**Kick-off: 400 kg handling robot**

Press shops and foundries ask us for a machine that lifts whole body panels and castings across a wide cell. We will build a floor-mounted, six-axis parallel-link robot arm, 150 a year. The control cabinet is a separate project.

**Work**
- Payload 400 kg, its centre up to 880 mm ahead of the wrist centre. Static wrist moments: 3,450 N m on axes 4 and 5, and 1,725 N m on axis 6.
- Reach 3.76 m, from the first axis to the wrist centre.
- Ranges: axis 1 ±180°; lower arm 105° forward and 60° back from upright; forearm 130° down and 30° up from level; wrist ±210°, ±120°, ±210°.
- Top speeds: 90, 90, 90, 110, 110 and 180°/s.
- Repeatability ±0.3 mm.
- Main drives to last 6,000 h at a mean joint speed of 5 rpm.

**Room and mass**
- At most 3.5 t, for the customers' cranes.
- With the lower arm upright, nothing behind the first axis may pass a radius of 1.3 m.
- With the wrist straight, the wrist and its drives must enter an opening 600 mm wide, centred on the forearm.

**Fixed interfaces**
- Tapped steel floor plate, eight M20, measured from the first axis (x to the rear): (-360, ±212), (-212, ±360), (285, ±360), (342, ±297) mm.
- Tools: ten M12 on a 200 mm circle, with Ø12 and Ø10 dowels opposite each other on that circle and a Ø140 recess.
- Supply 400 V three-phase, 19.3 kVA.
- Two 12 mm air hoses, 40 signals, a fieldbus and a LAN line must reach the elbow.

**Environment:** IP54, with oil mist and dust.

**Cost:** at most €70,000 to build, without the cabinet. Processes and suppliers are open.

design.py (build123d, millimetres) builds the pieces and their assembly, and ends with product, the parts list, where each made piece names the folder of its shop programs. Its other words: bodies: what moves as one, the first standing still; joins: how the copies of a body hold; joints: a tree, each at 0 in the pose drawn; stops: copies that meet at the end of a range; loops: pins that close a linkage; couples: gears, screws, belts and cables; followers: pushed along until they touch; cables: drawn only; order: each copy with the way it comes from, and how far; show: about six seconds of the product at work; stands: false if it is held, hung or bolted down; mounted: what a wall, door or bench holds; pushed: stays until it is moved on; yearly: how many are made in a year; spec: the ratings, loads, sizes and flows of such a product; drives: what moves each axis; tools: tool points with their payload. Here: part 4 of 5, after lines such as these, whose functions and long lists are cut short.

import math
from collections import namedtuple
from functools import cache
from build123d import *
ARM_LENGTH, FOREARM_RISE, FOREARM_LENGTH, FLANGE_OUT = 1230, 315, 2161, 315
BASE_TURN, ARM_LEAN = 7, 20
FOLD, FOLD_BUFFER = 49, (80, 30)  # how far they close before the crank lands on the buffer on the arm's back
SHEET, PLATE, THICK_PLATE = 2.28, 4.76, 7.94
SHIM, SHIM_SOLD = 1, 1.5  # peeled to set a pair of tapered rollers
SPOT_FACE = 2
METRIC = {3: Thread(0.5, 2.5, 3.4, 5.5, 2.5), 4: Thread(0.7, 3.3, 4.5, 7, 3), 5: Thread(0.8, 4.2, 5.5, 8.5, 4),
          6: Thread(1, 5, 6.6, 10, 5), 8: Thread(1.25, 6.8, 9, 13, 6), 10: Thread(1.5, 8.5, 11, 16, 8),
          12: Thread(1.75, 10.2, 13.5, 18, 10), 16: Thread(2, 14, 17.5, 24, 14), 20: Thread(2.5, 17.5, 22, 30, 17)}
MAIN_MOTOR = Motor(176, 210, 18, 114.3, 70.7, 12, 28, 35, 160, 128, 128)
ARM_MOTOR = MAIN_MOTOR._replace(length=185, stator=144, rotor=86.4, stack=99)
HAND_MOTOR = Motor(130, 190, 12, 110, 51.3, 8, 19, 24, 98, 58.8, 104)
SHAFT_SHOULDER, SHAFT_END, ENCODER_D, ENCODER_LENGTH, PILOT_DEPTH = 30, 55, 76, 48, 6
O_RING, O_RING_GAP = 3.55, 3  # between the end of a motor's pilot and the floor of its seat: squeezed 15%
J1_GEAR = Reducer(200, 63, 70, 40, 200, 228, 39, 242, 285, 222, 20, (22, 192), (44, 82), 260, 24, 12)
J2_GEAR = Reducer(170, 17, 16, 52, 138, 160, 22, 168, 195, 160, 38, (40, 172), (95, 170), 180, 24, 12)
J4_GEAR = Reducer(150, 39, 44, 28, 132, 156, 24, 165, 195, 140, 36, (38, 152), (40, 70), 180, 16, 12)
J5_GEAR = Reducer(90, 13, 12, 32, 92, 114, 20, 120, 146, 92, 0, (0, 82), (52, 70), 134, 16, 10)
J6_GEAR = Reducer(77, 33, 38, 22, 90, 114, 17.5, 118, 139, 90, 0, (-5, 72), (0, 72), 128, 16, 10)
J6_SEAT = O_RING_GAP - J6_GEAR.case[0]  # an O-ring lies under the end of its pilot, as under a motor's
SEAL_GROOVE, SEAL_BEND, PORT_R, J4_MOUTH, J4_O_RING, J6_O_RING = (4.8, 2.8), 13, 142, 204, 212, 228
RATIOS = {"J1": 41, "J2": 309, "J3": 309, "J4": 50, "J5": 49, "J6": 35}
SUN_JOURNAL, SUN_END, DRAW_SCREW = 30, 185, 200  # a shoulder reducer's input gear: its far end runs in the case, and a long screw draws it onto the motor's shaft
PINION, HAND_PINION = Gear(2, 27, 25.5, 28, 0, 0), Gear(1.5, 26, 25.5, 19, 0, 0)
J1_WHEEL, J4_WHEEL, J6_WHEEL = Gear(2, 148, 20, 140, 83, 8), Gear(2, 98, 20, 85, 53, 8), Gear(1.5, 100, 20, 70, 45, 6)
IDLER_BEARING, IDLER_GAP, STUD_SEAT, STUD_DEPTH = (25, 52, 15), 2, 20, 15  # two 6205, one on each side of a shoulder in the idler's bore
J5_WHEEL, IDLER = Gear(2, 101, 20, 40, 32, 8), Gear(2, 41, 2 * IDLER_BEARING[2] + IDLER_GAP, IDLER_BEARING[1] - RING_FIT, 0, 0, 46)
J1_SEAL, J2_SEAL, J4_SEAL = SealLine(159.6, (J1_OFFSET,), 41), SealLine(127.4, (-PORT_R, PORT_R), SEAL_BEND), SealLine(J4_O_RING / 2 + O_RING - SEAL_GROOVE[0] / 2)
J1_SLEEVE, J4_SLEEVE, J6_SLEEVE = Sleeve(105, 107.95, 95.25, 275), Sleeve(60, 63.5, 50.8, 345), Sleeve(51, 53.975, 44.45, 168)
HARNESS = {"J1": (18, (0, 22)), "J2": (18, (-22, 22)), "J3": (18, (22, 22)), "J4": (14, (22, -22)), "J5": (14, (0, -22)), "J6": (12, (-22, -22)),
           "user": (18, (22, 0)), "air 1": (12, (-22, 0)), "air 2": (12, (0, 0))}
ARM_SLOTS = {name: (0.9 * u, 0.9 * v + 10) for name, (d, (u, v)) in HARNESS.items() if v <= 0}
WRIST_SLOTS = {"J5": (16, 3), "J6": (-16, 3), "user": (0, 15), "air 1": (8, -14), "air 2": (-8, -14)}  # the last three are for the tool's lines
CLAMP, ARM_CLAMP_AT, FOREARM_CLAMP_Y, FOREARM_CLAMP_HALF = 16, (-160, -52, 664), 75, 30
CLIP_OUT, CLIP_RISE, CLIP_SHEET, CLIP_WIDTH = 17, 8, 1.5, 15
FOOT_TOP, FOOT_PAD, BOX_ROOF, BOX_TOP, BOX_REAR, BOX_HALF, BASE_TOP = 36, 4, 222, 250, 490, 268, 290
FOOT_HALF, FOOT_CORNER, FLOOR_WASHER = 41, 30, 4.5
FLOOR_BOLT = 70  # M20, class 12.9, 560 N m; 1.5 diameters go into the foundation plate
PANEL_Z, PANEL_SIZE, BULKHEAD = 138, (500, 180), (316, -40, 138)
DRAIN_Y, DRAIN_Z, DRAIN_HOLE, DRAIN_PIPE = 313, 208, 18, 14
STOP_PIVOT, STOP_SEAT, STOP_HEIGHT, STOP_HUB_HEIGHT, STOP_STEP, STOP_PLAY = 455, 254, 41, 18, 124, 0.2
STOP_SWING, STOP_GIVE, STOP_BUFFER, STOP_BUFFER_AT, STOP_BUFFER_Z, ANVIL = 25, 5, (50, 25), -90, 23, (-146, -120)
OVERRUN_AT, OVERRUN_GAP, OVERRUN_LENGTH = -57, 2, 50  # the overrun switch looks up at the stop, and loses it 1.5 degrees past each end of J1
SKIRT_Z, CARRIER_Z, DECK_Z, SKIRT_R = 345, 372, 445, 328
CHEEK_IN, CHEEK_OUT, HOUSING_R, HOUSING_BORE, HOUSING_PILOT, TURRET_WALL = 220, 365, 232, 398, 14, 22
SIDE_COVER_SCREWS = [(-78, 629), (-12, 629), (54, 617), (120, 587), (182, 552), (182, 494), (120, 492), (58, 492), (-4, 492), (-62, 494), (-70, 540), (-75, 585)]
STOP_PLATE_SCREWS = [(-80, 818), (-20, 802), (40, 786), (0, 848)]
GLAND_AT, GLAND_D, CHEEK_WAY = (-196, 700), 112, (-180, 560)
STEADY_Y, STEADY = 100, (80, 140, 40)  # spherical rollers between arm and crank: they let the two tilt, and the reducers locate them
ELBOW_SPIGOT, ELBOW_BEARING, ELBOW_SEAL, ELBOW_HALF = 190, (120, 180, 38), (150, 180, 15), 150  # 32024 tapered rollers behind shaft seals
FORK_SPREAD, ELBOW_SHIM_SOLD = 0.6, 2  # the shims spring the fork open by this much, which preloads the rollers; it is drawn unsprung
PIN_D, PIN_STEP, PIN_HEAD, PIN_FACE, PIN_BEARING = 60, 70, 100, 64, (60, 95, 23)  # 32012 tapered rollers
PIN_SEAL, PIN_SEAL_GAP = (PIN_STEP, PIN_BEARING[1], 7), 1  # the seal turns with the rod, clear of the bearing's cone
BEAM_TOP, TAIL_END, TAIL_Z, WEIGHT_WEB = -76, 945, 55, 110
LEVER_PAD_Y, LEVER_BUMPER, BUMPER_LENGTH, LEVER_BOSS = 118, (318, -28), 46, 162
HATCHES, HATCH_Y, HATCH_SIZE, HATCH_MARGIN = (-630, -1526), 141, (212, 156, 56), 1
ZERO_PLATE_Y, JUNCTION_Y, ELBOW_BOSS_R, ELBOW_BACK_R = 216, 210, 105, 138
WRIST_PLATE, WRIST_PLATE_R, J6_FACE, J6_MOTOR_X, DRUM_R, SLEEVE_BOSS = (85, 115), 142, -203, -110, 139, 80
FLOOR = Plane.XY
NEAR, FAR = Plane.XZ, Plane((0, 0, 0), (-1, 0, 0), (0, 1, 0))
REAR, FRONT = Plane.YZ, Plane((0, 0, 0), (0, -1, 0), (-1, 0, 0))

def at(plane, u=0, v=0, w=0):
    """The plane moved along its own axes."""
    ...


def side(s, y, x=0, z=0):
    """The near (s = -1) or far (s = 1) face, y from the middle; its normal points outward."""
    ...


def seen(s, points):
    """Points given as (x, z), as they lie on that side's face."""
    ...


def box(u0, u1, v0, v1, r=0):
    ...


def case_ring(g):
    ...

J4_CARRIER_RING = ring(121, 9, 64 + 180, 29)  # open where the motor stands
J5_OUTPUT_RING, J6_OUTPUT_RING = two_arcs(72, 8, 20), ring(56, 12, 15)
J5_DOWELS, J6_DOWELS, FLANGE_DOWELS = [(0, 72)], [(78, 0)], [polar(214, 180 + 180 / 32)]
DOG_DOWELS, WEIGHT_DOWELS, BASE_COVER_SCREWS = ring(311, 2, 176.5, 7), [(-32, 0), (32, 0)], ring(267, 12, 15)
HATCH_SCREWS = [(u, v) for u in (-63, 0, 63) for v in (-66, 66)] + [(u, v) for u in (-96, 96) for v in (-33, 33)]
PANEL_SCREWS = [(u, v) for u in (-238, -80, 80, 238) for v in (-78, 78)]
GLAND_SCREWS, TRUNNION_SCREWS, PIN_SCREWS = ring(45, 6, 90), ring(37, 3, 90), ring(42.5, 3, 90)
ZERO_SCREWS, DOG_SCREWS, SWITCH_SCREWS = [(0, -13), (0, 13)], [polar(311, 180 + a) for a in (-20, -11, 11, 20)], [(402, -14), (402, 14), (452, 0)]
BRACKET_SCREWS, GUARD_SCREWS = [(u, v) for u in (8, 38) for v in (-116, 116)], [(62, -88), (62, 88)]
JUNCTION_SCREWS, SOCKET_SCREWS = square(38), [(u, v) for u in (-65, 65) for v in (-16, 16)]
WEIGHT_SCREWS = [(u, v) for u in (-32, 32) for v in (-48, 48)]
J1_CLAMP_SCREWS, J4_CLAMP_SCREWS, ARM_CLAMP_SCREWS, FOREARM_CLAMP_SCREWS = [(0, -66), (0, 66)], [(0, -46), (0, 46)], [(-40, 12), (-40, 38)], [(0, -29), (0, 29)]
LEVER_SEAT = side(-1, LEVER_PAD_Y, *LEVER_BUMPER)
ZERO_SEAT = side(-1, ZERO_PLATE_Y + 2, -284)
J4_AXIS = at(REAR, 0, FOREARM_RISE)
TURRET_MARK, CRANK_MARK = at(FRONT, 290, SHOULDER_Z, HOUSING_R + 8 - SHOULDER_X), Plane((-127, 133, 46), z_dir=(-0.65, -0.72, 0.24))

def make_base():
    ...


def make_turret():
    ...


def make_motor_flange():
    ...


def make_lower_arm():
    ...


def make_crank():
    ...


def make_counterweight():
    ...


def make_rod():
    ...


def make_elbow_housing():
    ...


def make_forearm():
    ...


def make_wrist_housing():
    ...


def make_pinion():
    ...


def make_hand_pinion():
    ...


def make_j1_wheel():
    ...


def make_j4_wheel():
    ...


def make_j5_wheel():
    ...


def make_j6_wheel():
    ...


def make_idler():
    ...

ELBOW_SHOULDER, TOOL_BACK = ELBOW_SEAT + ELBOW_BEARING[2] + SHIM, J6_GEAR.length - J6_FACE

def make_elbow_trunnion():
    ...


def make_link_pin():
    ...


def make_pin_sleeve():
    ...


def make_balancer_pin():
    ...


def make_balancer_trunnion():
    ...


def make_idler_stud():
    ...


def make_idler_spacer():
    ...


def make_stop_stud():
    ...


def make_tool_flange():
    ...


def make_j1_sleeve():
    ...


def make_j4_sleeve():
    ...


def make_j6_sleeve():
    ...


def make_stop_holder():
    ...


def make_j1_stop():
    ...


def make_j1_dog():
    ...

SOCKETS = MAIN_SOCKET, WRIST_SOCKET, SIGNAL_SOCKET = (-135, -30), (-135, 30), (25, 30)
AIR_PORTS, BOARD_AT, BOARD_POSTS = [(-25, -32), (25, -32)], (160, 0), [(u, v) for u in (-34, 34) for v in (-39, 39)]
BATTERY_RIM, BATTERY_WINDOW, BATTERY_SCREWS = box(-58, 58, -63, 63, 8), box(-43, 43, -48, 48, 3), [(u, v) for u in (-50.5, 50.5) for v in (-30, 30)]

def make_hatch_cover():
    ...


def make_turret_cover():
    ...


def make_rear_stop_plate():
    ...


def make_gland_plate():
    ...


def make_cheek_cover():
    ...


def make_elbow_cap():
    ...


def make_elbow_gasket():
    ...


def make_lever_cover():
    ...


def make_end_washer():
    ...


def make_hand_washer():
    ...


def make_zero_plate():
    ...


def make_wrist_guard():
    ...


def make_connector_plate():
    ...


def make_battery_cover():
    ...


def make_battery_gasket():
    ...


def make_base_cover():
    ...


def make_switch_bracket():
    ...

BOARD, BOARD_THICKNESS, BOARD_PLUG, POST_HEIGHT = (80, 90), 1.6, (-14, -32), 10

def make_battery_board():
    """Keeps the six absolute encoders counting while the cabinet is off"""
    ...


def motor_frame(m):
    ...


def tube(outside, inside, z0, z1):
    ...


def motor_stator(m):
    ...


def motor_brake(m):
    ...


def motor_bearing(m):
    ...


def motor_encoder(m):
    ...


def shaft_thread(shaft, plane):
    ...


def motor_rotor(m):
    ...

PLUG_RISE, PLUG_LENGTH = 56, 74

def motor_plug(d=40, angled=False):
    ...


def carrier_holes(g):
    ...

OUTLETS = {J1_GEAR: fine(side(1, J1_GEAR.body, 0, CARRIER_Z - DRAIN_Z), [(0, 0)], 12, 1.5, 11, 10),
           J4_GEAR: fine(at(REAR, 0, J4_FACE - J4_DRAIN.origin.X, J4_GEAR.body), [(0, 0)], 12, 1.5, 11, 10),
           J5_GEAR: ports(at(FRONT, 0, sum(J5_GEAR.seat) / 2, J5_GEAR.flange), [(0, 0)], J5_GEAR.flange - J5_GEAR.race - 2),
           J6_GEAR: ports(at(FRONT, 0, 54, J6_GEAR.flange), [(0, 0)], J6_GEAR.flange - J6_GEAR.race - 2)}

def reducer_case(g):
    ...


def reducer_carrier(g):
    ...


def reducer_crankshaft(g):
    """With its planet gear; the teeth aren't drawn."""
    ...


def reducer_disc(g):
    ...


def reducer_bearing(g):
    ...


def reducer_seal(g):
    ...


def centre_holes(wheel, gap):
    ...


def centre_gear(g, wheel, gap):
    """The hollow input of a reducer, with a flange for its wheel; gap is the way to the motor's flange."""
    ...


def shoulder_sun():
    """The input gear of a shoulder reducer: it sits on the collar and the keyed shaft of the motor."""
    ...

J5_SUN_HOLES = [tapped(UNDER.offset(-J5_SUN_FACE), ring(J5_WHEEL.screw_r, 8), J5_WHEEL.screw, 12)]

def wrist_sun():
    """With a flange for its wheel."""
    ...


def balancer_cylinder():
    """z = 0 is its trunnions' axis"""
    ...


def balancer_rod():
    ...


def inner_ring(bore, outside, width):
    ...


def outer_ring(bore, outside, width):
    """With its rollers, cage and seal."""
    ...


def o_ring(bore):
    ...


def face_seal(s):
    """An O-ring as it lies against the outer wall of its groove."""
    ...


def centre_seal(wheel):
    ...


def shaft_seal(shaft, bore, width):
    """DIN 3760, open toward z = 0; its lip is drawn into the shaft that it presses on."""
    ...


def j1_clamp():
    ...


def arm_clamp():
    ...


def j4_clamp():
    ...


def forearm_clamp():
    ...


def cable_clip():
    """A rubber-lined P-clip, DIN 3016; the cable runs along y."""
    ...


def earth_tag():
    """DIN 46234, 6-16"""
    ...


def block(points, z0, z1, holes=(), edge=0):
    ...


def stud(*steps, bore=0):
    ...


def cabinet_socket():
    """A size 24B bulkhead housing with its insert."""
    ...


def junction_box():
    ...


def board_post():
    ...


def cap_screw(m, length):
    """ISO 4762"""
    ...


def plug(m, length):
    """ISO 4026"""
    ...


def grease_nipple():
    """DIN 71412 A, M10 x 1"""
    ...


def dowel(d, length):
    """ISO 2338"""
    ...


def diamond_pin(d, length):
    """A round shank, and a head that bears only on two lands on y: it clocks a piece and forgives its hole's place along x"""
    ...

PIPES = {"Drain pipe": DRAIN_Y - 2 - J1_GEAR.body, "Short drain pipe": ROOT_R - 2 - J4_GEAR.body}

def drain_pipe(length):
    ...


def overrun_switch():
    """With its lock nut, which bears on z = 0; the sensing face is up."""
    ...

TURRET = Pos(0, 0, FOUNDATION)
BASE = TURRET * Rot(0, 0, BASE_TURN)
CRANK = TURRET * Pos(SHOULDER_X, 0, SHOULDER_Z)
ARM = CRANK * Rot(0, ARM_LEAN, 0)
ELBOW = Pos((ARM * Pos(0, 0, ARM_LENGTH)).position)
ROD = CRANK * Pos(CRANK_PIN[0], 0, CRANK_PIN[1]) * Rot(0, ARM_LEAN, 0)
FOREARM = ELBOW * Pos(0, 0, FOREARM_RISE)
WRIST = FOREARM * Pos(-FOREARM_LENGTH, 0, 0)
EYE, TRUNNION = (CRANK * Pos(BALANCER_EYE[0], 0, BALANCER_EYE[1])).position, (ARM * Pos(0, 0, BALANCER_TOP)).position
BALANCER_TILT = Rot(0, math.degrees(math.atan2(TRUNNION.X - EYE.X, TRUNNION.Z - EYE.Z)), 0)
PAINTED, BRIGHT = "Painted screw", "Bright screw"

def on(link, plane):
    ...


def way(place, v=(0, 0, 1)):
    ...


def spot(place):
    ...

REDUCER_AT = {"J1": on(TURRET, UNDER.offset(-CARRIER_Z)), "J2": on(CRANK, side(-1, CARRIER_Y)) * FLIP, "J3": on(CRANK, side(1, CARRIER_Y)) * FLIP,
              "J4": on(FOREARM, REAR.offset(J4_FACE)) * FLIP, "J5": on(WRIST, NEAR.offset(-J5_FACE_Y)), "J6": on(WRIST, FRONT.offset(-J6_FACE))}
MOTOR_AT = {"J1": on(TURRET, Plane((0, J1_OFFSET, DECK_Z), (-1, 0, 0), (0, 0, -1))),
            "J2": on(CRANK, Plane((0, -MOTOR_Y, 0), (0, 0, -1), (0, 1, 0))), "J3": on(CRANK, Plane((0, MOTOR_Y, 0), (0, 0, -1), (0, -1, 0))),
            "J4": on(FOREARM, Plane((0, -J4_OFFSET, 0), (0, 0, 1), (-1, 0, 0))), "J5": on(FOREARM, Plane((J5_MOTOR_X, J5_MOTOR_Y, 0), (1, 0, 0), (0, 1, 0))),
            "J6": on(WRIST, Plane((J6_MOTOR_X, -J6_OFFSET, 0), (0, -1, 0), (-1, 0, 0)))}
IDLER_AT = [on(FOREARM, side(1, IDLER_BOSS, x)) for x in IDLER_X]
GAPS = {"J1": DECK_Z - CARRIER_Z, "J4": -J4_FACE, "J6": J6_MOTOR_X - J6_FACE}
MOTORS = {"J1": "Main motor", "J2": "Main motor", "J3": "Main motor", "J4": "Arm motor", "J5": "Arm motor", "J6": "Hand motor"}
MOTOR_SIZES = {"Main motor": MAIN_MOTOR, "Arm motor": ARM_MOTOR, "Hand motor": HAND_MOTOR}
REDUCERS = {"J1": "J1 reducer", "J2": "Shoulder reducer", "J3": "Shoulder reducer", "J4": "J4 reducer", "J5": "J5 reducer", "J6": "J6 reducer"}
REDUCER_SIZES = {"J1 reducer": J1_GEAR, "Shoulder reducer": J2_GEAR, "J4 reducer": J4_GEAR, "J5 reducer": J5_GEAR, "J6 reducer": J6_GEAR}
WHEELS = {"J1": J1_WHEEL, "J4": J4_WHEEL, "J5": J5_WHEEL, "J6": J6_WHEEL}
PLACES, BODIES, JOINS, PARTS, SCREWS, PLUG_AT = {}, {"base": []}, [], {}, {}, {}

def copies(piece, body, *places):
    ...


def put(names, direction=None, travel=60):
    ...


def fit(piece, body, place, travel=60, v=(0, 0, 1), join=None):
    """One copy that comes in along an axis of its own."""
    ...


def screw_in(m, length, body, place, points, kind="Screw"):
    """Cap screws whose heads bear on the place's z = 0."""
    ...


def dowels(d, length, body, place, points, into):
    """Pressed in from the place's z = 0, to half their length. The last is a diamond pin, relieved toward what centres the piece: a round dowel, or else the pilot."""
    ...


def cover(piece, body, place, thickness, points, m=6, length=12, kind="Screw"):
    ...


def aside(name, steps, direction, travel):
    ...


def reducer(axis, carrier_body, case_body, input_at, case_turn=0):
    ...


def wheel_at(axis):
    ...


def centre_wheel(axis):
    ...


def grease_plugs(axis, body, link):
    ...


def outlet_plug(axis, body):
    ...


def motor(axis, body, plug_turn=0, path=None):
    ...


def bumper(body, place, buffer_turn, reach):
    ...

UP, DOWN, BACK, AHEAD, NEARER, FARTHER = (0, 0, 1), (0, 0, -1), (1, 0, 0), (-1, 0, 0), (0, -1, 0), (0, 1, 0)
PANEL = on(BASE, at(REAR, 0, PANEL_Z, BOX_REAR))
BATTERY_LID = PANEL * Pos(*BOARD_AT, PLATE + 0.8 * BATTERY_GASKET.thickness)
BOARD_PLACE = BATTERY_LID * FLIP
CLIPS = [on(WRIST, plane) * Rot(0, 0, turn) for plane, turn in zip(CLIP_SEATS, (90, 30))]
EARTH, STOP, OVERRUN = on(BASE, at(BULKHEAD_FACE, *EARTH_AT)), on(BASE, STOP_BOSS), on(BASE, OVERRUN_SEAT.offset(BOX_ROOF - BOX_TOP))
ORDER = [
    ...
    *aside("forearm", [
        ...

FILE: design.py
        *cover("Wrist guard", "wrist", on(WRIST, NEAR.offset(-WRIST_PLATE[0])), SHEET, BRACKET_SCREWS),
        screw_in(10, 16, "wrist", on(WRIST, NEAR.offset(SHEET - WRIST_PLATE[0])), GUARD_SCREWS, BRIGHT),
        *[step for place in CLIPS for step in cover("Cable clip", "wrist", place, CLIP_SHEET, [(0, 0)], 8, 12)],
        fit("J6 sleeve", "wrist", on(WRIST, REAR.offset(J6_MOTOR_X)), 120, DOWN, ("Wrist housing-1", "press")),
        fit("J6 O-ring", "wrist", REDUCER_AT["J6"] * Pos(0, 0, O_RING_GAP / 2 - J6_SEAT), 100),
        *aside("J6 drive", [put(reducer("J6", "flange", "wrist", wheel_at("J6"))), outlet_plug("J6", "wrist"), *centre_wheel("J6")], AHEAD, 180),
        screw_in(10, 90, "wrist", REDUCER_AT["J6"] * Pos(0, 0, J6_GEAR.seat[1]), case_ring(J6_GEAR), PAINTED),
        dowels(10, 20, "flange", on(WRIST, FRONT.offset(TOOL_BACK)), J6_DOWELS, "J6 reducer carrier-1"),
        fit("Tool flange", "flange", on(WRIST, FRONT)),
        screw_in(12, 30, "flange", on(WRIST, FRONT.offset(FLANGE_OUT - 21)), J6_OUTPUT_RING),
        *motor("J6", "wrist"),
    ], AHEAD, 400),
    screw_in(16, 200, "elbow", on(FOREARM, REAR.offset(-SPOT_FACE)), J4_CARRIER_RING, PAINTED),
    *motor("J4", "elbow", -55),
    grease_plugs("J4", "elbow", ELBOW),
    *cover("J4 clamp", "elbow", on(ELBOW, J4_AXIS), CLAMP, J4_CLAMP_SCREWS, 6, 25),
    # counterweight, stops, covers and sockets
    dowels(16, 40, "crank", on(CRANK, at(REAR, 0, TAIL_Z, TAIL_END)), WEIGHT_DOWELS, "Crank-1"),
    fit("Counterweight", "crank", CRANK, 150, BACK),
    screw_in(20, 140, "crank", on(CRANK, at(REAR, 0, TAIL_Z, TAIL_END + WEIGHT_WEB)), WEIGHT_SCREWS),
    *bumper("elbow", on(ELBOW, LEVER_SEAT), -90, 28),
    *[step for x in HATCHES for step in cover("Hatch cover", "forearm", on(FOREARM, side(-1, HATCH_Y, x)), SHEET, HATCH_SCREWS, kind=BRIGHT)],
    *cover("Turret cover", "turret", on(TURRET, side(-1, CHEEK_OUT)), SHEET, SIDE_COVER_SCREWS),
    fit("Turret cover", "turret", on(TURRET, NEAR.offset(-CHEEK_OUT - SHEET)), 30, DOWN),
    screw_in(6, 12, "turret", on(TURRET, side(1, CHEEK_OUT + SHEET)), seen(1, SIDE_COVER_SCREWS)),
    *cover("Rear stop plate", "turret", on(TURRET, side(-1, CHEEK_OUT)), THICK_PLATE, STOP_PLATE_SCREWS, 12, 25),
    *[step for k, s in enumerate((-1, 1)) for place in [on(TURRET, side(s, CHEEK_OUT, *GLAND_AT))] for step in (
        *cover("Gland plate", "turret", place, PLATE, GLAND_SCREWS, 6, 16), fit("Cable bushing", "turret", place * Pos(0, 0, PLATE), 20, join=(f"Gland plate-{k + 1}", "snap")))],
    *cover("Zero plate", "elbow", on(ELBOW, side(-1, ZERO_PLATE_Y - 8, -143, FOREARM_RISE)), SHEET, ZERO_SCREWS, 5, 10),
    *cover("Zero plate", "forearm", on(FOREARM, ZERO_SEAT), SHEET, ZERO_SCREWS, 5, 10),
    *cover("Zero button", "turret", on(TURRET, TURRET_MARK), PLATE, [(0, 0)], 8, 16),
    *cover("Junction box", "elbow", on(ELBOW, side(1, JUNCTION_Y, -108, FOREARM_RISE)), 3, JUNCTION_SCREWS),
    *aside("connector plate", [
        put(copies("Connector plate", "base", PANEL)),
        *[step for p in SOCKETS for step in cover("Cabinet socket", "base", PANEL * Pos(*p, PLATE), 4, SOCKET_SCREWS, 4, 10)],
        *[fit("Air coupling", "base", PANEL * Pos(*p, PLATE), 40, join=("Connector plate-1", "snap")) for p in AIR_PORTS],
    ], way(PANEL), 80),
    screw_in(6, 16, "base", PANEL * Pos(0, 0, PLATE), PANEL_SCREWS),
    fit("Battery gasket", "base", PANEL * Pos(*BOARD_AT, PLATE), 20),
    *aside("batteries", [
        put(copies("Battery cover", "base", BATTERY_LID)),
        put(copies("Board post", "base", *[BOARD_PLACE * Pos(*p) for p in BOARD_POSTS]), way(BOARD_PLACE), 10),
        *cover("Battery board", "base", BOARD_PLACE * Pos(0, 0, POST_HEIGHT), BOARD_THICKNESS, BOARD_POSTS, 3, 6),
    ], way(PANEL), 60),
    screw_in(4, 12, "base", BATTERY_LID * Pos(0, 0, PLATE), BATTERY_SCREWS),
]


def every(piece, shape):
    return [place * shape for place in PLACES[piece]]


if __name__ == "__main__":
    assembly = Compound(children=[
        *every("Base", make_base()),  # Base
        *every("Base cover", make_base_cover()),  # Base cover
        *every("Floor washer", tube(37, 21, 0, FLOOR_WASHER)),  # Floor washer
        *every("Floor bolt", cap_screw(20, FLOOR_BOLT)),  # Floor bolt
        *every("J1 reducer case", reducer_case(J1_GEAR)),  # J1 reducer case
        *every("J1 reducer main bearing", reducer_bearing(J1_GEAR)),  # J1 reducer main bearing
        *every("J1 reducer lip seal", reducer_seal(J1_GEAR)),  # J1 reducer lip seal
        *every("J1 reducer carrier", reducer_carrier(J1_GEAR)),  # J1 reducer carrier
        *every("J1 reducer crankshaft", reducer_crankshaft(J1_GEAR)),  # J1 reducer crankshaft
        *every("J1 reducer cycloid disc", reducer_disc(J1_GEAR)),  # J1 reducer cycloid disc
        *every("J1 reducer input gear", centre_gear(J1_GEAR, J1_WHEEL, GAPS["J1"])),  # J1 reducer input gear
        *every("J1 wheel", make_j1_wheel()),  # J1 wheel
        *every("J1 shaft seal", shaft_seal(*centre_seal(J1_WHEEL))),  # J1 shaft seal
        *every("Drain pipe", drain_pipe(PIPES["Drain pipe"])),  # Drain pipe
        *every("Overrun switch", overrun_switch()),  # Overrun switch
        *every("Drain grommet", tube(DRAIN_HOLE + 0.5, DRAIN_PIPE - 0.3, 0, 12)),  # Drain grommet
        *every("Stop buffer", stud((10, -16, 0), (STOP_BUFFER[0], 0, STOP_BUFFER[1]))),  # Stop buffer
        *every("Stop stud", make_stop_stud()),  # Stop stud
        *every("J1 stop", make_j1_stop()),  # J1 stop
        *every("End washer", make_end_washer()),  # End washer
        *every("J1 clamp", j1_clamp()),  # J1 clamp
        *every("Earth tag", earth_tag()),  # Earth tag
        *every("Switch bracket", make_switch_bracket()),  # Switch bracket
        *every("Zone switch", stud((12, -15, 0), (20, 0, 6), (16, 6, 26))),  # Zone switch
        *every("Switch gland", stud((12, -9, 0), (22, 0, 7), (17, 7, 24), (12, 24, 32), bore=4)),  # Switch gland
        *every("Turret", make_turret()),  # Turret
        *every("J1 sleeve", make_j1_sleeve()),  # J1 sleeve
        *every("J1 O-ring", face_seal(J1_SEAL)),  # J1 O-ring
        *every("J1 dog", make_j1_dog()),  # J1 dog
        *every("Main motor frame", motor_frame(MAIN_MOTOR)),  # Main motor frame
        *every("Main motor stator", motor_stator(MAIN_MOTOR)),  # Main motor stator
        *every("Main motor brake", motor_brake(MAIN_MOTOR)),  # Main motor brake
        *every("Main motor encoder", motor_encoder(MAIN_MOTOR)),  # Main motor encoder
        *every("Main motor rotor", motor_rotor(MAIN_MOTOR)),  # Main motor rotor
        *every("Main motor bearing", motor_bearing(MAIN_MOTOR)),  # Main motor bearing
        *every("Pinion", make_pinion()),  # Pinion
        *every("Angled motor plug", motor_plug(angled=True)),  # Angled motor plug
        *every("Motor O-ring", o_ring(106)),  # Motor O-ring
        *every("Grease plug", plug(10, 10)),  # Grease plug
        *every("Lower arm", make_lower_arm()),  # Lower arm
        *every("Steady bearing outer ring", outer_ring(*STEADY)),  # Steady bearing outer ring
        *every("Steady bearing inner ring", inner_ring(*STEADY)),  # Steady bearing inner ring
        *every("Fold buffer", stud((12, -20, 0), (FOLD_BUFFER[0], 0, FOLD_BUFFER[1]))),  # Fold buffer
        *every("Arm clamp", arm_clamp()),  # Arm clamp
        *every("Crank", make_crank()),  # Crank
        *every("Zero button", make_end_washer()),  # Zero button
        *every("Balancer cylinder", balancer_cylinder()),  # Balancer cylinder
        *every("Balancer rod", balancer_rod()),  # Balancer rod
        *every("Balancer trunnion", make_balancer_trunnion()),  # Balancer trunnion
        *every("Balancer pin", make_balancer_pin()),  # Balancer pin
        *every("Stop plug", stud((20.4, -10, 0), (56, 0, 2))),  # Stop plug
        *every("Stop holder", make_stop_holder()),  # Stop holder
        *every("Bumper", block(box(-22, 22, -28, 28, 6), 0, BUMPER_LENGTH)),  # Bumper
        *every("Shoulder reducer case", reducer_case(J2_GEAR)),  # Shoulder reducer case
        *every("Shoulder reducer main bearing", reducer_bearing(J2_GEAR)),  # Shoulder reducer main bearing
        *every("Shoulder reducer lip seal", reducer_seal(J2_GEAR)),  # Shoulder reducer lip seal
        *every("Shoulder reducer carrier", reducer_carrier(J2_GEAR)),  # Shoulder reducer carrier
        *every("Shoulder reducer crankshaft", reducer_crankshaft(J2_GEAR)),  # Shoulder reducer crankshaft
        *every("Shoulder reducer cycloid disc", reducer_disc(J2_GEAR)),  # Shoulder reducer cycloid disc
        *every("Shoulder reducer input gear", shoulder_sun()),  # Shoulder reducer input gear
        *every("Motor flange", make_motor_flange()),  # Motor flange
        *every("Shoulder O-ring", face_seal(J2_SEAL)),  # Shoulder O-ring
        *every("Elbow housing", make_elbow_housing()),  # Elbow housing
        *every("Elbow bearing outer ring", outer_ring(*ELBOW_BEARING)),  # Elbow bearing outer ring
        *every("Elbow bearing inner ring", inner_ring(*ELBOW_BEARING)),  # Elbow bearing inner ring
        *every("Elbow seal", shaft_seal(*ELBOW_SEAL)),  # Elbow seal
        *every("J4 sleeve", make_j4_sleeve()),  # J4 sleeve
        *every("J4 O-ring", o_ring(J4_O_RING)),  # J4 O-ring
        *every("Elbow shim", tube(142, ELBOW_BEARING[0] + 0.1, 0, SHIM)),  # Elbow shim
        *every("Elbow trunnion", make_elbow_trunnion()),  # Elbow trunnion
        *every("Elbow gasket", make_elbow_gasket()),  # Elbow gasket
        *every("Elbow cap", make_elbow_cap()),  # Elbow cap
        *every("Grease nipple", grease_nipple()),  # Grease nipple
        *every("Vent plug", plug(6, 6)),  # Vent plug
        *every("Rod", make_rod()),  # Rod
        *every("Rod bearing outer ring", outer_ring(*PIN_BEARING)),  # Rod bearing outer ring
        *every("Rod bearing inner ring", inner_ring(*PIN_BEARING)),  # Rod bearing inner ring
        *every("Rod seal", shaft_seal(*PIN_SEAL)),  # Rod seal
        *every("Link pin", make_link_pin()),  # Link pin
        *every("Pin shim", tube(68, PIN_D + 0.1, 0, SHIM)),  # Pin shim
        *every("Pin sleeve", make_pin_sleeve()),  # Pin sleeve
        *every("Lever cover", make_lever_cover()),  # Lever cover
        *every("Cover plug", plug(10, 6)),  # Cover plug
        *every("Forearm", make_forearm()),  # Forearm
        *every("J4 reducer case", reducer_case(J4_GEAR)),  # J4 reducer case
        *every("J4 reducer main bearing", reducer_bearing(J4_GEAR)),  # J4 reducer main bearing
        *every("J4 reducer lip seal", reducer_seal(J4_GEAR)),  # J4 reducer lip seal
        *every("J4 reducer carrier", reducer_carrier(J4_GEAR)),  # J4 reducer carrier
        *every("J4 reducer crankshaft", reducer_crankshaft(J4_GEAR)),  # J4 reducer crankshaft
        *every("J4 reducer cycloid disc", reducer_disc(J4_GEAR)),  # J4 reducer cycloid disc
        *every("J4 reducer input gear", centre_gear(J4_GEAR, J4_WHEEL, GAPS["J4"])),  # J4 reducer input gear
        *every("Short drain pipe", drain_pipe(PIPES["Short drain pipe"])),  # Short drain pipe
        *every("J4 wheel", make_j4_wheel()),  # J4 wheel
        *every("J4 shaft seal", shaft_seal(*centre_seal(J4_WHEEL))),  # J4 shaft seal
        *every("J5 reducer case", reducer_case(J5_GEAR)),  # J5 reducer case
        *every("J5 reducer main bearing", reducer_bearing(J5_GEAR)),  # J5 reducer main bearing
        *every("J5 reducer lip seal", reducer_seal(J5_GEAR)),  # J5 reducer lip seal
        *every("J5 reducer carrier", reducer_carrier(J5_GEAR)),  # J5 reducer carrier
        *every("J5 reducer crankshaft", reducer_crankshaft(J5_GEAR)),  # J5 reducer crankshaft
        *every("J5 reducer cycloid disc", reducer_disc(J5_GEAR)),  # J5 reducer cycloid disc
        *every("J5 reducer input gear", wrist_sun()),  # J5 reducer input gear
        *every("J5 wheel", make_j5_wheel()),  # J5 wheel
        *every("Idler stud", make_idler_stud()),  # Idler stud
        *every("Idler", make_idler()),  # Idler
        *every("Idler bearing outer ring", outer_ring(*IDLER_BEARING)),  # Idler bearing outer ring
        *every("Idler bearing inner ring", inner_ring(*IDLER_BEARING)),  # Idler bearing inner ring
        *every("Idler ring", tube(35, IDLER_BEARING[0] + 0.1, 0, IDLER_GAP)),  # Idler ring
        *every("Idler spacer", make_idler_spacer()),  # Idler spacer
        *every("Forearm clamp", forearm_clamp()),  # Forearm clamp
        *every("Arm motor frame", motor_frame(ARM_MOTOR)),  # Arm motor frame
        *every("Arm motor stator", motor_stator(ARM_MOTOR)),  # Arm motor stator
        *every("Arm motor brake", motor_brake(ARM_MOTOR)),  # Arm motor brake
        *every("Arm motor encoder", motor_encoder(ARM_MOTOR)),  # Arm motor encoder
        *every("Arm motor rotor", motor_rotor(ARM_MOTOR)),  # Arm motor rotor
        *every("Arm motor bearing", motor_bearing(ARM_MOTOR)),  # Arm motor bearing
        *every("Straight motor plug", motor_plug()),  # Straight motor plug
        *every("Cheek cover", make_cheek_cover()),  # Cheek cover
        *every("Wrist housing", make_wrist_housing()),  # Wrist housing
        *every("Wrist guard", make_wrist_guard()),  # Wrist guard
        *every("Cable clip", cable_clip()),  # Cable clip
        *every("J6 sleeve", make_j6_sleeve()),  # J6 sleeve
        *every("J6 O-ring", o_ring(J6_O_RING)),  # J6 O-ring
        *every("J6 reducer case", reducer_case(J6_GEAR)),  # J6 reducer case
        *every("J6 reducer main bearing", reducer_bearing(J6_GEAR)),  # J6 reducer main bearing
        *every("J6 reducer lip seal", reducer_seal(J6_GEAR)),  # J6 reducer lip seal
        *every("J6 reducer carrier", reducer_carrier(J6_GEAR)),  # J6 reducer carrier
        *every("J6 reducer crankshaft", reducer_crankshaft(J6_GEAR)),  # J6 reducer crankshaft
        *every("J6 reducer cycloid disc", reducer_disc(J6_GEAR)),  # J6 reducer cycloid disc
        *every("J6 reducer input gear", centre_gear(J6_GEAR, J6_WHEEL, GAPS["J6"])),  # J6 reducer input gear
        *every("J6 wheel", make_j6_wheel()),  # J6 wheel
        *every("J6 shaft seal", shaft_seal(*centre_seal(J6_WHEEL))),  # J6 shaft seal
        *every("Tool flange", make_tool_flange()),  # Tool flange
        *every("Hand motor frame", motor_frame(HAND_MOTOR)),  # Hand motor frame
        *every("Hand motor stator", motor_stator(HAND_MOTOR)),  # Hand motor stator
        *every("Hand motor brake", motor_brake(HAND_MOTOR)),  # Hand motor brake
        *every("Hand motor encoder", motor_encoder(HAND_MOTOR)),  # Hand motor encoder
        *every("Hand motor rotor", motor_rotor(HAND_MOTOR)),  # Hand motor rotor
        *every("Hand motor bearing", motor_bearing(HAND_MOTOR)),  # Hand motor bearing
        *every("Hand pinion", make_hand_pinion()),  # Hand pinion
        *every("Hand washer", make_hand_washer()),  # Hand washer
        *every("Hand motor plug", motor_plug(30)),  # Hand motor plug
        *every("Hand motor O-ring", o_ring(103)),  # Hand motor O-ring
        *every("J4 clamp", j4_clamp()),  # J4 clamp
        *every("Counterweight", make_counterweight()),  # Counterweight
        *every("Hatch cover", make_hatch_cover()),  # Hatch cover
        *every("Turret cover", make_turret_cover()),  # Turret cover
        *every("Rear stop plate", make_rear_stop_plate()),  # Rear stop plate
        *every("Gland plate", make_gland_plate()),  # Gland plate

        *every("Cable bushing", stud((53.6, -9, -PLATE), (52, -PLATE, 0), (64, 0, 28), bore=HARNESS["J2"][0])),  # Cable bushing
        *every("Zero plate", make_zero_plate()),  # Zero plate
        *every("Junction box", junction_box()),  # Junction box
        *every("Connector plate", make_connector_plate()),  # Connector plate
        *every("Cabinet socket", cabinet_socket()),  # Cabinet socket
        *every("Air coupling", stud((22, -24, -PLATE), (20.9, -PLATE, 0), (27, 0, 18), bore=12)),  # Air coupling
        *every("Battery gasket", make_battery_gasket()),  # Battery gasket
        *every("Battery cover", make_battery_cover()),  # Battery cover
        *every("Board post", board_post()),  # Board post
        *every("Battery board", make_battery_board()),  # Battery board
        *every("Diamond pin 10x20", diamond_pin(10, 20)),  # Diamond pin 10x20
        *every("Diamond pin 10x40", diamond_pin(10, 40)),  # Diamond pin 10x40
        *every("Diamond pin 12x28", diamond_pin(12, 28)),  # Diamond pin 12x28
        *every("Diamond pin 16x40", diamond_pin(16, 40)),  # Diamond pin 16x40
        *every("Dowel 16x40", dowel(16, 40)),  # Dowel 16x40
        *every("Screw M3x6", cap_screw(3, 6)),  # Screw M3x6
        *every("Screw M4x10", cap_screw(4, 10)),  # Screw M4x10
        *every("Screw M4x12", cap_screw(4, 12)),  # Screw M4x12
        *every("Screw M5x10", cap_screw(5, 10)),  # Screw M5x10
        *every("Bright screw M6x12", cap_screw(6, 12)),  # Bright screw M6x12
        *every("Earth screw M6x12", cap_screw(6, 12)),  # Earth screw M6x12
        *every("Screw M6x12", cap_screw(6, 12)),  # Screw M6x12
        *every("Bright screw M6x16", cap_screw(6, 16)),  # Bright screw M6x16
        *every("Painted screw M6x16", cap_screw(6, 16)),  # Painted screw M6x16
        *every("Screw M6x16", cap_screw(6, 16)),  # Screw M6x16
        *every("Screw M6x20", cap_screw(6, 20)),  # Screw M6x20
        *every("Screw M6x25", cap_screw(6, 25)),  # Screw M6x25
        *every("Screw M6x30", cap_screw(6, 30)),  # Screw M6x30
        *every("Screw M6x70", cap_screw(6, 70)),  # Screw M6x70
        *every("Screw M8x12", cap_screw(8, 12)),  # Screw M8x12
        *every("Screw M8x16", cap_screw(8, 16)),  # Screw M8x16
        *every("Screw M8x20", cap_screw(8, 20)),  # Screw M8x20
        *every("Screw M8x25", cap_screw(8, 25)),  # Screw M8x25
        *every("Screw M8x30", cap_screw(8, 30)),  # Screw M8x30
        *every("Screw M8x65", cap_screw(8, 65)),  # Screw M8x65
        *every("Screw M8x200", cap_screw(8, DRAW_SCREW)),  # Screw M8x200
        *every("Bright screw M10x16", cap_screw(10, 16)),  # Bright screw M10x16
        *every("Painted screw M10x20", cap_screw(10, 20)),  # Painted screw M10x20
        *every("Screw M10x40", cap_screw(10, 40)),  # Screw M10x40
        *every("Painted screw M10x90", cap_screw(10, 90)),  # Painted screw M10x90
        *every("Screw M12x25", cap_screw(12, 25)),  # Screw M12x25
        *every("Screw M12x30", cap_screw(12, 30)),  # Screw M12x30
        *every("Screw M12x35", cap_screw(12, 35)),  # Screw M12x35
        *every("Painted screw M12x45", cap_screw(12, 45)),  # Painted screw M12x45
        *every("Screw M12x55", cap_screw(12, 55)),  # Screw M12x55
        *every("Painted screw M12x60", cap_screw(12, 60)),  # Painted screw M12x60
        *every("Screw M12x65", cap_screw(12, 65)),  # Screw M12x65
        *every("Screw M12x100", cap_screw(12, 100)),  # Screw M12x100
        *every("Screw M16x45", cap_screw(16, 45)),  # Screw M16x45
        *every("Painted screw M16x60", cap_screw(16, 60)),  # Painted screw M16x60
        *every("Painted screw M16x100", cap_screw(16, 100)),  # Painted screw M16x100
        *every("Painted screw M16x200", cap_screw(16, 200)),  # Painted screw M16x200
        *every("Screw M20x140", cap_screw(20, 140)),  # Screw M20x140
    ])


# ================================================================ the pieces
CREAM, BLACK, DARK = "#e6e1d3 paint", "black paint", "#3c3e42 paint"
IRON, STEEL, GEAR_STEEL, SHAFT_STEEL = "ductile iron", "mild steel S235", "case-hardening steel 16MnCr5", "alloy steel 42CrMo4"
MADE = {
    **{name: (IRON, CREAM) for name in ("Base", "Turret", "Motor flange", "Lower arm", "Crank", "Rod", "Elbow housing", "Wrist housing")},
    "Counterweight": ("cast steel", CREAM), "Forearm": ("aluminium A356", CREAM),
    **{name: (GEAR_STEEL, "steel") for name in ("Pinion", "Hand pinion", "J1 wheel", "J4 wheel", "J5 wheel", "J6 wheel", "Idler")},
    **{name: (SHAFT_STEEL, "blackened steel") for name in ("Link pin", "Pin sleeve", "Balancer pin", "Idler stud", "Tool flange")},
    "Elbow trunnion": ("steel C45", "zinc steel"), "Balancer trunnion": (SHAFT_STEEL, "zinc steel"),
    **{name: ("hardened shaft steel", "blackened steel") for name in ("J1 sleeve", "J4 sleeve", "J6 sleeve")},
    "Stop holder": ("steel C45", "blackened steel"), "J1 dog": (IRON, BLACK),
    **{name: (STEEL, CREAM) for name in ("Hatch cover", "Cheek cover", "Lever cover", "Connector plate")},
    **{name: (STEEL, DARK) for name in ("Turret cover", "Rear stop plate", "Gland plate")},
    "Elbow cap": (STEEL, "#77787c paint"), "Wrist guard": (STEEL, "#77787c paint"), "Switch bracket": (STEEL, BLACK),
    **{name: (STEEL, "zinc steel") for name in ("End washer", "Hand washer", "Zero plate")},
    "Elbow gasket": ("rubber NBR", "black rubber"), "Battery board": ("FR4", "green"), "J1 stop": ("steel C45", "blackened steel"),
    "Stop stud": (SHAFT_STEEL, "blackened steel"), "Idler spacer": ("steel C45", "blackened steel"),
    "Base cover": (STEEL, CREAM), "Battery cover": (STEEL, CREAM), "Battery gasket": ("rubber NBR", "black rubber"),
}
MOTOR_NAMES = {"Main motor": "AC servo motor 400 V 7.5 kW, 48 N m, 5000 rpm, with 24 V brake of 85 N m, shaft seal, thermal protector and absolute encoder",
               "Arm motor": "AC servo motor 400 V 4 kW, 24 N m, 3500 rpm, with 24 V brake of 32 N m, shaft seal, thermal protector and absolute encoder",
               "Hand motor": "AC servo motor 400 V 3 kW, 15.5 N m, 4500 rpm, with 24 V brake of 20 N m, shaft seal, thermal protector and absolute encoder"}
REDUCER_TORQUE = {"J1": 4900, "J2": 9000, "J3": 9000, "J4": 3500, "J5": 3500, "J6": 1750}  # for 6000 hours at 15 rpm; they start and stop with 2.5 times as much
REDUCER_TILT = {"J1": 45, "J2": 15, "J3": 15, "J4": 20, "J5": 9, "J6": 7}  # kN m on the main bearings; the wrist's starts and stops put 8.75 on J5's and 6.4 on J6's
REDUCER_NAMES = {kind: f"sealed {'hollow ' * (axis in GAPS)}cycloidal reducer {REDUCER_TORQUE[axis]} N m, {RATIOS[axis]}:1, tilting moment {REDUCER_TILT[axis]} kN m"
                       + " on tapered rollers" * (axis in ("J5", "J6")) for axis, kind in REDUCERS.items()}
BEARING_NAMES = {"Steady bearing": "sealed spherical roller bearing BS2-2216-2RS, 80 x 140 x 40, greased for life", "Elbow bearing": "tapered roller bearing 32024, 120 x 180 x 38",
                 "Rod bearing": "tapered roller bearing 32012, 60 x 95 x 23", "Idler bearing": "BEARING 6205"}
MOTOR_GRAMS = {"Main motor": (6500, 7000, 4400, 250, 7800, 290), "Arm motor": (6900, 7300, 3600, 250, 5200, 290), "Hand motor": (3900, 3500, 1600, 250, 2500, 130)}
REDUCER_GRAMS = {"J1 reducer": (50000, 8000, 350, 82000, 1500, 20000, 3200), "Shoulder reducer": (33500, 2800, 200, 52000, 2300, 12500, 1500),
                 "J4 reducer": (26000, 3100, 190, 42000, 600, 8500, 3100), "J5 reducer": (7900, 1750, 100, 11200, 550, 3100, 850), "J6 reducer": (11900, 1550, 100, 8300, 240, 2600, 1250)}
GRAMS = {
    **{f"{kind} {part}": g for kind, row in MOTOR_GRAMS.items() for part, g in zip(("frame", "stator", "brake", "encoder", "rotor", "bearing"), row)},
    **{f"{kind} {part}": g for kind, row in REDUCER_GRAMS.items() for part, g in zip(("case", "main bearing", "lip seal", "carrier", "crankshaft", "cycloid disc", "input gear"), row)},
    "Steady bearing outer ring": 1700, "Steady bearing inner ring": 700, "Elbow bearing outer ring": 2200, "Elbow bearing inner ring": 1100,
    "Rod bearing outer ring": 390, "Rod bearing inner ring": 200, "Idler bearing outer ring": 85, "Idler bearing inner ring": 45,
    "Balancer cylinder": 11000, "Balancer rod": 5500, "Angled motor plug": 280, "Straight motor plug": 220, "Hand motor plug": 110, "Bumper": 130, "Stop plug": 8,
    "Cable bushing": 90, "Zone switch": 45, "Overrun switch": 35, "Switch gland": 30, "Cabinet socket": 450, "Air coupling": 20, "Junction box": 700, "Board post": 2, "Floor washer": 26,
    "J1 shaft seal": 95, "J4 shaft seal": 35, "J6 shaft seal": 20, "Elbow shim": 50, "Pin shim": 7, "J1 clamp": 300, "Arm clamp": 240, "J4 clamp": 140, "Forearm clamp": 170, "Earth tag": 4,
    "Elbow seal": 170, "Rod seal": 35, "Grease nipple": 6, "Cover plug": 3, "Idler ring": 7, "Cable clip": 8, "Drain pipe": 60, "Short drain pipe": 42, "Drain grommet": 2, "Stop buffer": 110, "Fold buffer": 330,
    "Diamond pin 10x20": 12, "Diamond pin 10x40": 24, "Diamond pin 12x28": 24, "Diamond pin 16x40": 57,
}


def threads(groups):
    return [{"male": False, "d": g.thread, "pitch": g.pitch or METRIC[g.thread].pitch, "from": spot(at(g.plane, *p).location), "to": spot(at(g.plane, *p, -g.thread_depth).location)}
            for g in groups if g.thread for p in g.points]


def bought(name, finish="steel", material="steel", **more):
    return {"bought": name, "finish": finish, "material": material, **more}


def thread(male, d, z0, z1, pitch=0):
    return {"male": male, "d": d, "pitch": pitch or METRIC[d].pitch, "from": [0, 0, z0], "to": [0, 0, z1]}


PIECES = {name: {"folder": name.lower().replace(" ", "_"), "material": material, "finish": finish} for name, (material, finish) in MADE.items()}
PIECES["Zero button"] = PIECES["End washer"]
for kind, name in MOTOR_NAMES.items():
    PIECES.update({f"{kind} frame": bought(name, BLACK, "aluminium"), f"{kind} stator": bought(name, "copper"), f"{kind} brake": bought(name), f"{kind} bearing": bought(name),
                   f"{kind} encoder": bought(name, "green plastic", "plastic"),
                   f"{kind} rotor": bought(name, threads=threads(shaft_thread(MOTOR_SIZES[kind].shaft, FLOOR.offset(SHAFT_END))))})
for kind, name in REDUCER_NAMES.items():
    PIECES.update({f"{kind} {part}": bought(name) for part in ("main bearing", "crankshaft", "cycloid disc", "input gear")})
    PIECES.update({f"{kind} case": bought(name, CREAM if kind in ("J1 reducer", "J6 reducer") else "blackened steel"), f"{kind} lip seal": bought(name, "black rubber", "rubber"),
                   f"{kind} carrier": bought(name, threads=threads(carrier_holes(REDUCER_SIZES[kind])))})
    if REDUCER_SIZES[kind] in OUTLETS:
        PIECES[f"{kind} case"]["threads"] = threads([OUTLETS[REDUCER_SIZES[kind]]])
for axis, gap in GAPS.items():
    PIECES[f"{axis} reducer input gear"]["threads"] = threads(centre_holes(WHEELS[axis], gap))
PIECES["J5 reducer input gear"]["threads"] = threads(J5_SUN_HOLES)
PIECES.update({f"{kind} {part} ring": bought(name) for kind, name in BEARING_NAMES.items() for part in ("inner", "outer")})
# Screws are class 12.9 and go in with medium threadlocker. Liquid gasket goes on the covers of base, cheek and lever, on the connector plate,
# and as a bead round the pilot of J5's reducer. The other reducers have O-rings inside their screws, and all their faces stay dry.
PIECES.update({name: {"bought": f"ISO4762 M{m}x{length}", "finish": {PAINTED: CREAM, BRIGHT: "zinc steel", "Earth screw": "zinc steel"}.get(kind, "blackened steel")} for name, (m, length, kind) in SCREWS.items()})
PIECES.update({
    **{f"Balancer {part}": bought("nitrogen gas spring 12 kN, 160 stroke, with bronze bushes and gauge", finish) for part, finish in (("cylinder", BLACK), ("rod", "blackened steel"))},
    "Floor bolt": {"bought": f"ISO4762 M20x{FLOOR_BOLT}", "finish": "blackened steel"},
    "Floor washer": bought("hardened washer 21 x 37 x 4.5, 35 HRC", CREAM),
    "Grease plug": {"bought": "ISO4026 M10x10", "finish": "blackened steel"},
    "Motor O-ring": {"bought": f"ORING 106x{O_RING}", "finish": "black rubber", "material": "rubber NBR"},
    "Hand motor O-ring": {"bought": f"ORING 103x{O_RING}", "finish": "black rubber", "material": "rubber NBR"},
    "J4 O-ring": {"bought": f"ORING {J4_O_RING}x{O_RING}", "finish": "black rubber", "material": "rubber NBR"},
    "J6 O-ring": {"bought": f"ORING {J6_O_RING}x{O_RING}", "finish": "black rubber", "material": "rubber NBR"},
    "J1 O-ring": bought(f"O-ring 335 x {O_RING}, NBR, laid in a shaped groove", "black rubber", "rubber NBR"),
    "Shoulder O-ring": bought(f"O-ring 272 x {O_RING}, NBR, laid in a shaped groove", "black rubber", "rubber NBR"),
    **{name: bought(f"shaft seal, form A of DIN 3760, {shaft} x {bore} x {width}, NBR", "black rubber", "rubber NBR")
       for name, (shaft, bore, width) in [("Elbow seal", ELBOW_SEAL), ("Rod seal", PIN_SEAL), *((f"{axis} shaft seal", centre_seal(WHEELS[axis])) for axis in GAPS)]},
    **{name: {"bought": name.replace("Dowel", "ISO2338"), "finish": "steel"} for name in PLACES if name.startswith("Dowel")},
    **{name: bought(f"diamond locating pin {name.split()[-1]}, hardened and ground, stepped shank p6") for name in PLACES if name.startswith("Diamond pin")},
    "Grease nipple": bought("grease nipple DIN 71412 A, M10 x 1", "zinc steel", threads=[thread(True, 10, 0, -5.5, 1)]),
    "Cover plug": bought("screw plug DIN 906, M10 x 1", "zinc steel", threads=[thread(True, 10, 0, -6, 1)]),
    "Vent plug": {"bought": "ISO4026 M6x6", "finish": "blackened steel"},
    **{name: bought(f"extension pipe, M12 x 1.5 male to M10 female, {length} long", "zinc steel", threads=[thread(True, 12, 0, -8, 1.5), thread(False, 10, length, length - 13)])
       for name, length in PIPES.items()},
    "Drain grommet": bought("rubber sleeve 14 x 18 x 12", "black rubber", "rubber NBR"),
    "Idler ring": bought("support ring DIN 988, 25 x 35 x 2"),
    "Cable clip": bought("rubber-lined P-clip DIN 3016 for a 12 cable", "zinc steel"),
    "Stop buffer": bought("polyurethane buffer 50 x 25, 90 Shore A, with M10 stud", "#d8c468 plastic", "TPU", threads=[thread(True, 10, 0, -16)]),
    "Fold buffer": bought("polyurethane buffer 80 x 30, 90 Shore A, with M12 stud", "#d8c468 plastic", "TPU", threads=[thread(True, 12, 0, -20)]),
    "Elbow shim": bought(f"laminated shim ring 120 x 142, sold {ELBOW_SHIM_SOLD} thick and peeled by 0.05 to {FORK_SPREAD / 2} over its gap"),
    "Pin shim": bought(f"laminated shim ring 60 x 68, sold {SHIM_SOLD} thick and peeled by 0.05 to about {SHIM}"),
    **{f"{place} clamp": bought(f"split cable clamp with strain relief, rubber inserts for {count} cables", "black plastic", "PA6-GF30")
       for place, count in (("J1", len(HARNESS)), ("Arm", len(ARM_SLOTS)), ("J4", len(WRIST_SLOTS)), ("Forearm", len(WRIST_SLOTS)))},
    "Earth tag": bought("ring terminal DIN 46234 6-16, with toothed washer", "zinc steel", "copper"),
    "Angled motor plug": bought("angled servo plug size 1.5, 630 V 75 A, keyed", BLACK, "aluminium"),
    "Straight motor plug": bought("straight servo plug size 1.5, 630 V 75 A, keyed", BLACK, "aluminium"),
    "Hand motor plug": bought("straight servo plug size 1, 630 V 30 A, keyed", BLACK, "aluminium"),
    "Bumper": bought("polyurethane buffer 56 x 44 x 46, 90 Shore A", "#d8c468 plastic", "TPU"),
    "Stop plug": bought("ribbed blanking plug for a 20 hole", "#a4a4ac plastic", "rubber"),
    "Cable bushing": bought("split grommet with strain relief, for a 52 hole and an 18 cable", "#a4a4ac plastic", "rubber"),
    "Zone switch": bought("dual-circuit proximity switch 24 V, M12 x 1, 8 mm range", "black plastic", "brass", threads=[thread(True, 12, 0, -15, 1)]),
    "Overrun switch": bought("dual-circuit proximity switch 24 V, M12 x 1 flush, 4 mm range, with lock nut", "zinc steel", "brass", threads=[thread(True, 12, 0, STOP_SEAT - OVERRUN_GAP - BOX_ROOF, 1)]),
    "Switch gland": bought("cable gland M12 x 1.5 for 3 to 6 mm cable", "zinc steel", "brass", threads=[thread(True, 12, 0, -9, 1.5)]),
    "Cabinet socket": bought("heavy-duty bulkhead socket 24B for six contact modules, 1000 V 70 A, keyed", "#8a8d91 paint", "aluminium"),
    "Air coupling": bought("push-in bulkhead coupling for 12 mm hose", "black plastic", "PBT"),
    "Junction box": bought("user junction box: 40 signals, fieldbus, LAN and two air ports", DARK, "aluminium"),
    "Board post": bought("hex spacer M3 x 10, male and female", "brass", "brass", threads=[thread(True, 3, 0, -4.5), thread(False, 3, POST_HEIGHT, POST_HEIGHT - 7)]),
})
for name, grams in GRAMS.items():
    PIECES[name]["grams"] = grams


# ================================================================ motion
def hinge(name, parent, child, place, axis, **more):
    return {"name": name, "type": "hinge", "on": parent, "moves": child, "at": spot(place), "axis": list(axis), **more}


MOTOR_BODIES = {"J1": "turret", "J2": "turret", "J3": "turret", "J4": "elbow", "J5": "forearm", "J6": "wrist"}
AXES = {"J1": UP, "J2": FARTHER, "J3": FARTHER, "J4": AHEAD, "J5": FARTHER, "J6": AHEAD}
JOINTS = [
    hinge("J1", "base", "turret", TURRET, AXES["J1"], range=[BASE_TURN - 180, BASE_TURN + 180]),
    hinge("J2", "turret", "lower arm", CRANK, AXES["J2"], range=[-105 - ARM_LEAN, 60 - ARM_LEAN], after={"J3": -22}),
    hinge("J3", "turret", "crank", CRANK, AXES["J3"], range=[-130, 30], after={"J2": -50 - ARM_LEAN}),
    hinge("J1 stop", "base", "J1 stop", STOP, UP, range=[-STOP_SWING, STOP_SWING]),
    hinge("elbow pivot", "lower arm", "elbow", ELBOW, FARTHER),
    hinge("rod pivot", "crank", "rod", ROD, FARTHER),
    hinge("balancer swing", "lower arm", "balancer", Pos(TRUNNION), FARTHER),
    {"name": "balancer stroke", "type": "slide", "on": "balancer", "moves": "balancer rod", "at": spot(Pos(EYE)), "axis": way(BALANCER_TILT)},
    hinge("J4", "elbow", "forearm", FOREARM, AXES["J4"], range=[-210, 210]),
    hinge("J5", "forearm", "wrist", WRIST, AXES["J5"], range=[-120, 120]),
    hinge("J6", "wrist", "flange", WRIST, AXES["J6"], range=[-210, 210]),
    *[hinge(f"{axis} rotor", body, f"{axis} rotor", MOTOR_AT[axis], AXES[axis]) for axis, body in MOTOR_BODIES.items()],
    *[hinge(f"{axis} wheel", MOTOR_BODIES[axis], f"{axis} wheel", REDUCER_AT[axis], AXES[axis]) for axis in WHEELS],
    *[hinge(f"J5 idler {k + 1}", "forearm", f"J5 idler {k + 1}", place, FARTHER) for k, place in enumerate(IDLER_AT)],
]
# Bumpers on the arm meet the turret 3 degrees past each end of J2. At each end of J1 the overrun switch cuts the drives and the stop lands on iron,
# where it holds five times the drive's peak torque. That is enough for about 25 degrees a second at full reach and load, and not for the 16 kJ of top
# speed: so the controller's safety unit watches J1's speed against the way that is left, and brakes in time. The zone switch, which the dog passes
# between 145 and 159 degrees, cuts nothing: it is the mark on which that unit checks J1's encoder.
# J4 to J6 have no stop but the controller's.
COUPLES = [
    *[{"follows": f"{axis} {'wheel' if axis in WHEELS else 'rotor'}", "drive": axis, "ratio": ratio, "unit": True,
       "between": [PARTS[axis]["input"], PARTS[axis]["case" if axis in ("J2", "J3", "J4") else "crank"]]} for axis, ratio in RATIOS.items()],
    *[{"follows": f"{axis} rotor", "drive": f"{axis} wheel", "ratio": -WHEELS[axis].teeth / pinion.teeth, "between": [PARTS[axis]["pinion"], f"{axis} wheel-1"]}
      for axis, pinion in (("J1", PINION), ("J4", PINION), ("J6", HAND_PINION))],
    {"follows": "J5 idler 1", "drive": "J5 wheel", "ratio": -J5_WHEEL.teeth / IDLER.teeth, "between": ["Idler-1", "J5 wheel-1"]},
    {"follows": "J5 idler 2", "drive": "J5 idler 1", "ratio": -1, "between": ["Idler-2", "Idler-1"]},
    {"follows": "J5 rotor", "drive": "J5 idler 2", "ratio": -IDLER.teeth / PINION.teeth, "between": [PARTS["J5"]["pinion"], "Idler-2"]},
]
MOTOR_TORQUE, EFFICIENCY = {"Main motor": (48, 88), "Arm motor": (24, 60), "Hand motor": (15.5, 38.5)}, 0.85  # N m at stall, and at the amplifier's peak current
DUTY = (15 / 5) ** 0.3  # a reducer lasts its hours with this much more torque at a handling cycle's mean of 5 rpm
SPEEDS = {"J1": 90, "J2": 90, "J3": 90, "J4": 110, "J5": 110, "J6": 180}


def drive(axis):
    ratio = RATIOS[axis] * (WHEELS[axis].teeth / (HAND_PINION if axis == "J6" else PINION).teeth if axis in WHEELS else 1)
    rated, peak = (round(t * ratio * EFFICIENCY) for t in MOTOR_TORQUE[MOTORS[axis]])
    return {"joint": axis, "by": [PARTS[axis]["stator"], PARTS[axis]["rotor"]], "rated": min(rated, round(DUTY * REDUCER_TORQUE[axis])), "peak": min(peak, round(2.5 * REDUCER_TORQUE[axis])),
            "speed": SPEEDS[axis], "brake": True}


# ================================================================ cables
#   Servo bus, 565 V DC, six amplifiers -> two power sockets -> one hybrid cable a motor. Main socket, five two-pole modules: J1, J2, J3, 41 A and
#     75 A peak on 6 mm2. Wrist socket, three three-pole modules: J4, J5, 36 A peak on 2.5 mm2; J6, 30 A peak on 1.5.
#   Earth -> main socket -> 10 mm2 to the earth screw in the base, and a core in each hybrid cable to the motor's frame and the link that it is on.
#   Brake rail, 24 V DC 8 A, six switched outputs of 1.2 A -> a signal module in each power socket -> a pair in each hybrid cable.
#   Encoder rail, 5 V DC 1 A, six serial inputs -> signal socket -> a loom to the back of each power socket, where the hybrid cables' screened
#     encoder cores come out of their sheaths -> the short lead from plug to encoder.
#   Back-up rail, 3.6 V 1 mA, from the battery board (a diode a cell, 36 mA into a short) -> spliced into both looms at the signal socket's back,
#     so that it stays closed with the cabinet unplugged.
#   Sensor rail, 24 V DC 2 A -> signal socket -> the overrun switch (in the stop circuit, which a broken lead opens too), the zone switch (a safety
#     input) and the user's junction box, which also gets two air hoses.
# From the junction box the tool's lines, which come with the tool, go through the spare inserts of two clamps and the bores of J4 and J6.
# Clamps and grommets are split, and the contact modules pass the plate's windows, so the harness is changed with all links in place.
RUBBER, GREY = "black rubber", "#8e9096 plastic"


def via(body, link, point, direction, slot=(0, 0)):
    """A point on a cable's way; slot is its place in the bundle."""
    heading = Vector(direction).normalized()
    p = Vector(point) + Vector(0, slot[0], 0) + heading.cross(Vector(0, 1, 0)) * slot[1]
    return [body, spot(link * Pos(p)), way(link, tuple(heading))]


def clamped(body, link, point, direction, length, slot):
    """Straight through a clamp."""
    return [via(body, link, Vector(point) + Vector(direction) * k, direction, slot) for k in (-2, length + 2)]


def up_the_base(name, u, v, depth=22):
    """From the connector plate to the deck; J1 twists it between the two clamps."""
    slot = HARNESS[name][1]
    return [via("base", PANEL, (u, v, -depth), DOWN), *clamped("base", BASE, Vector(BULKHEAD) + (CLAMP, 0, 0), AHEAD, CLAMP + 22, slot), via("base", BASE, (100, -6, 76), AHEAD, slot),
            via("base", BASE, (0, 0, DECK_Z - J1_SLEEVE.length), UP, slot), *clamped("turret", TURRET, (0, 0, DECK_Z), UP, CLAMP, slot)]


def up_the_arm(name):
    """Past the shoulder's axis, where it bends least, and through the elbow's axis, so that the length between its clamps hardly changes."""
    slot = ARM_SLOTS[name]
    return [via("turret", TURRET, (-36, -84, 600), (-0.3, -0.6, 1), slot), via("turret", TURRET, (-95, -118, 740), (-0.7, -0.05, 1), slot), via("turret", CRANK, (60, -122, -70), (-1, 0, 1), slot), via("lower arm", ARM, (-44, -122, 110), (-0.7, 0, 1), slot),
            via("lower arm", ARM, (-126, -102, 270), (-0.2, 0.1, 1), slot),
            *clamped("lower arm", ARM, ARM_CLAMP_AT, UP, 50, slot), via("lower arm", ARM, (-152, -46, 880), UP, slot), via("lower arm", ARM, (-136, -40, 1060), (0.25, 0, 1), slot),
            via("elbow", ELBOW, (-44, -20, 0), (0.9, 0.2, 1), slot), via("elbow", ELBOW, (96, 24, 130), (0.4, 0.1, 1), slot)]


def into_plug(axis):
    point, direction = ((0, 0, PLUG_LENGTH), DOWN) if axis in ("J3", "J5", "J6") else ((52, 0, PLUG_RISE), AHEAD)
    return via(MOTOR_BODIES[axis], PLUG_AT[axis], point, direction)


def through_the_cheek(s):
    x, z = GLAND_AT
    loop = via("turret", TURRET, (-317, -492, 776), (-1, -0.1, 0.6)) if s < 0 else via("turret", TURRET, (-305, 555, 680), (-0.9, 1, 0.1))
    return [via("turret", TURRET, (-70, s * 50, 540), (-1, s * 0.7, 0.3)), via("turret", TURRET, (CHEEK_WAY[0], s * 230, CHEEK_WAY[1] + 10), (-0.2, s, 0.8)),
            via("turret", TURRET, (x, s * (CHEEK_OUT - 5), z), (0, s, 0)), via("turret", TURRET, (x, s * 400, z), (0, s, 0)), loop]


def down_the_forearm(name):
    """J4 twists it between the two clamps."""
    u, v = WRIST_SLOTS[name]
    return [*clamped("elbow", FOREARM, (CLAMP, u, v), AHEAD, CLAMP, (0, 0)), via("elbow", FOREARM, (-J4_SLEEVE.length, u, v), AHEAD), via("forearm", FOREARM, (-900, 2 * u, -55), AHEAD),
            *clamped("forearm", FOREARM, (HATCHES[1] + 18, FOREARM_CLAMP_Y + v, u), AHEAD, 36, (0, 0))]


def clipped(place):
    return clamped("wrist", place, (CLIP_OUT, -CLIP_WIDTH / 2, CLIP_RISE), FARTHER, CLIP_WIDTH, (0, 0))


def behind_the_plate(start, end, depth):
    """A lead between the backs of two sockets."""
    return [via("base", PANEL, (*start, -22), DOWN), via("base", PANEL, (Vector(start) + Vector(end)) / 2 + (0, 0, -depth), Vector(end) - Vector(start)), via("base", PANEL, (*end, -22), UP)]


# J6's cable crosses the J5 axis and is clipped just past it, so that it only bows as the wrist swings.
WAYS = {"J1": [via("turret", TURRET, (-115, 16, 590), (-1, 0.5, 0.5))], "J2": through_the_cheek(-1), "J3": through_the_cheek(1),
        "J4": [*up_the_arm("J4"), via("elbow", FOREARM, (70, 40, 70), (-0.2, -0.2, 1))],
        "J5": [*up_the_arm("J5"), *down_the_forearm("J5")],
        "J6": [*up_the_arm("J6"), *down_the_forearm("J6"), via("forearm", WRIST, (440, -14, 66), (-1, -0.4, 0.1)), via("forearm", WRIST, (292, -26, 66), AHEAD),
               via("forearm", WRIST, (150, -8, 8), (-1, 0.3, -0.2)), *clipped(CLIPS[0]), via("wrist", WRIST, (-107, 9, -58), (0.1, -0.5, -1)), via("wrist", WRIST, (-112, -72, -148), (-0.4, -1, -0.2)),
               *clipped(CLIPS[1]), via("wrist", WRIST, (-150, -174, -11), (1, -0.5, 0.7))]}
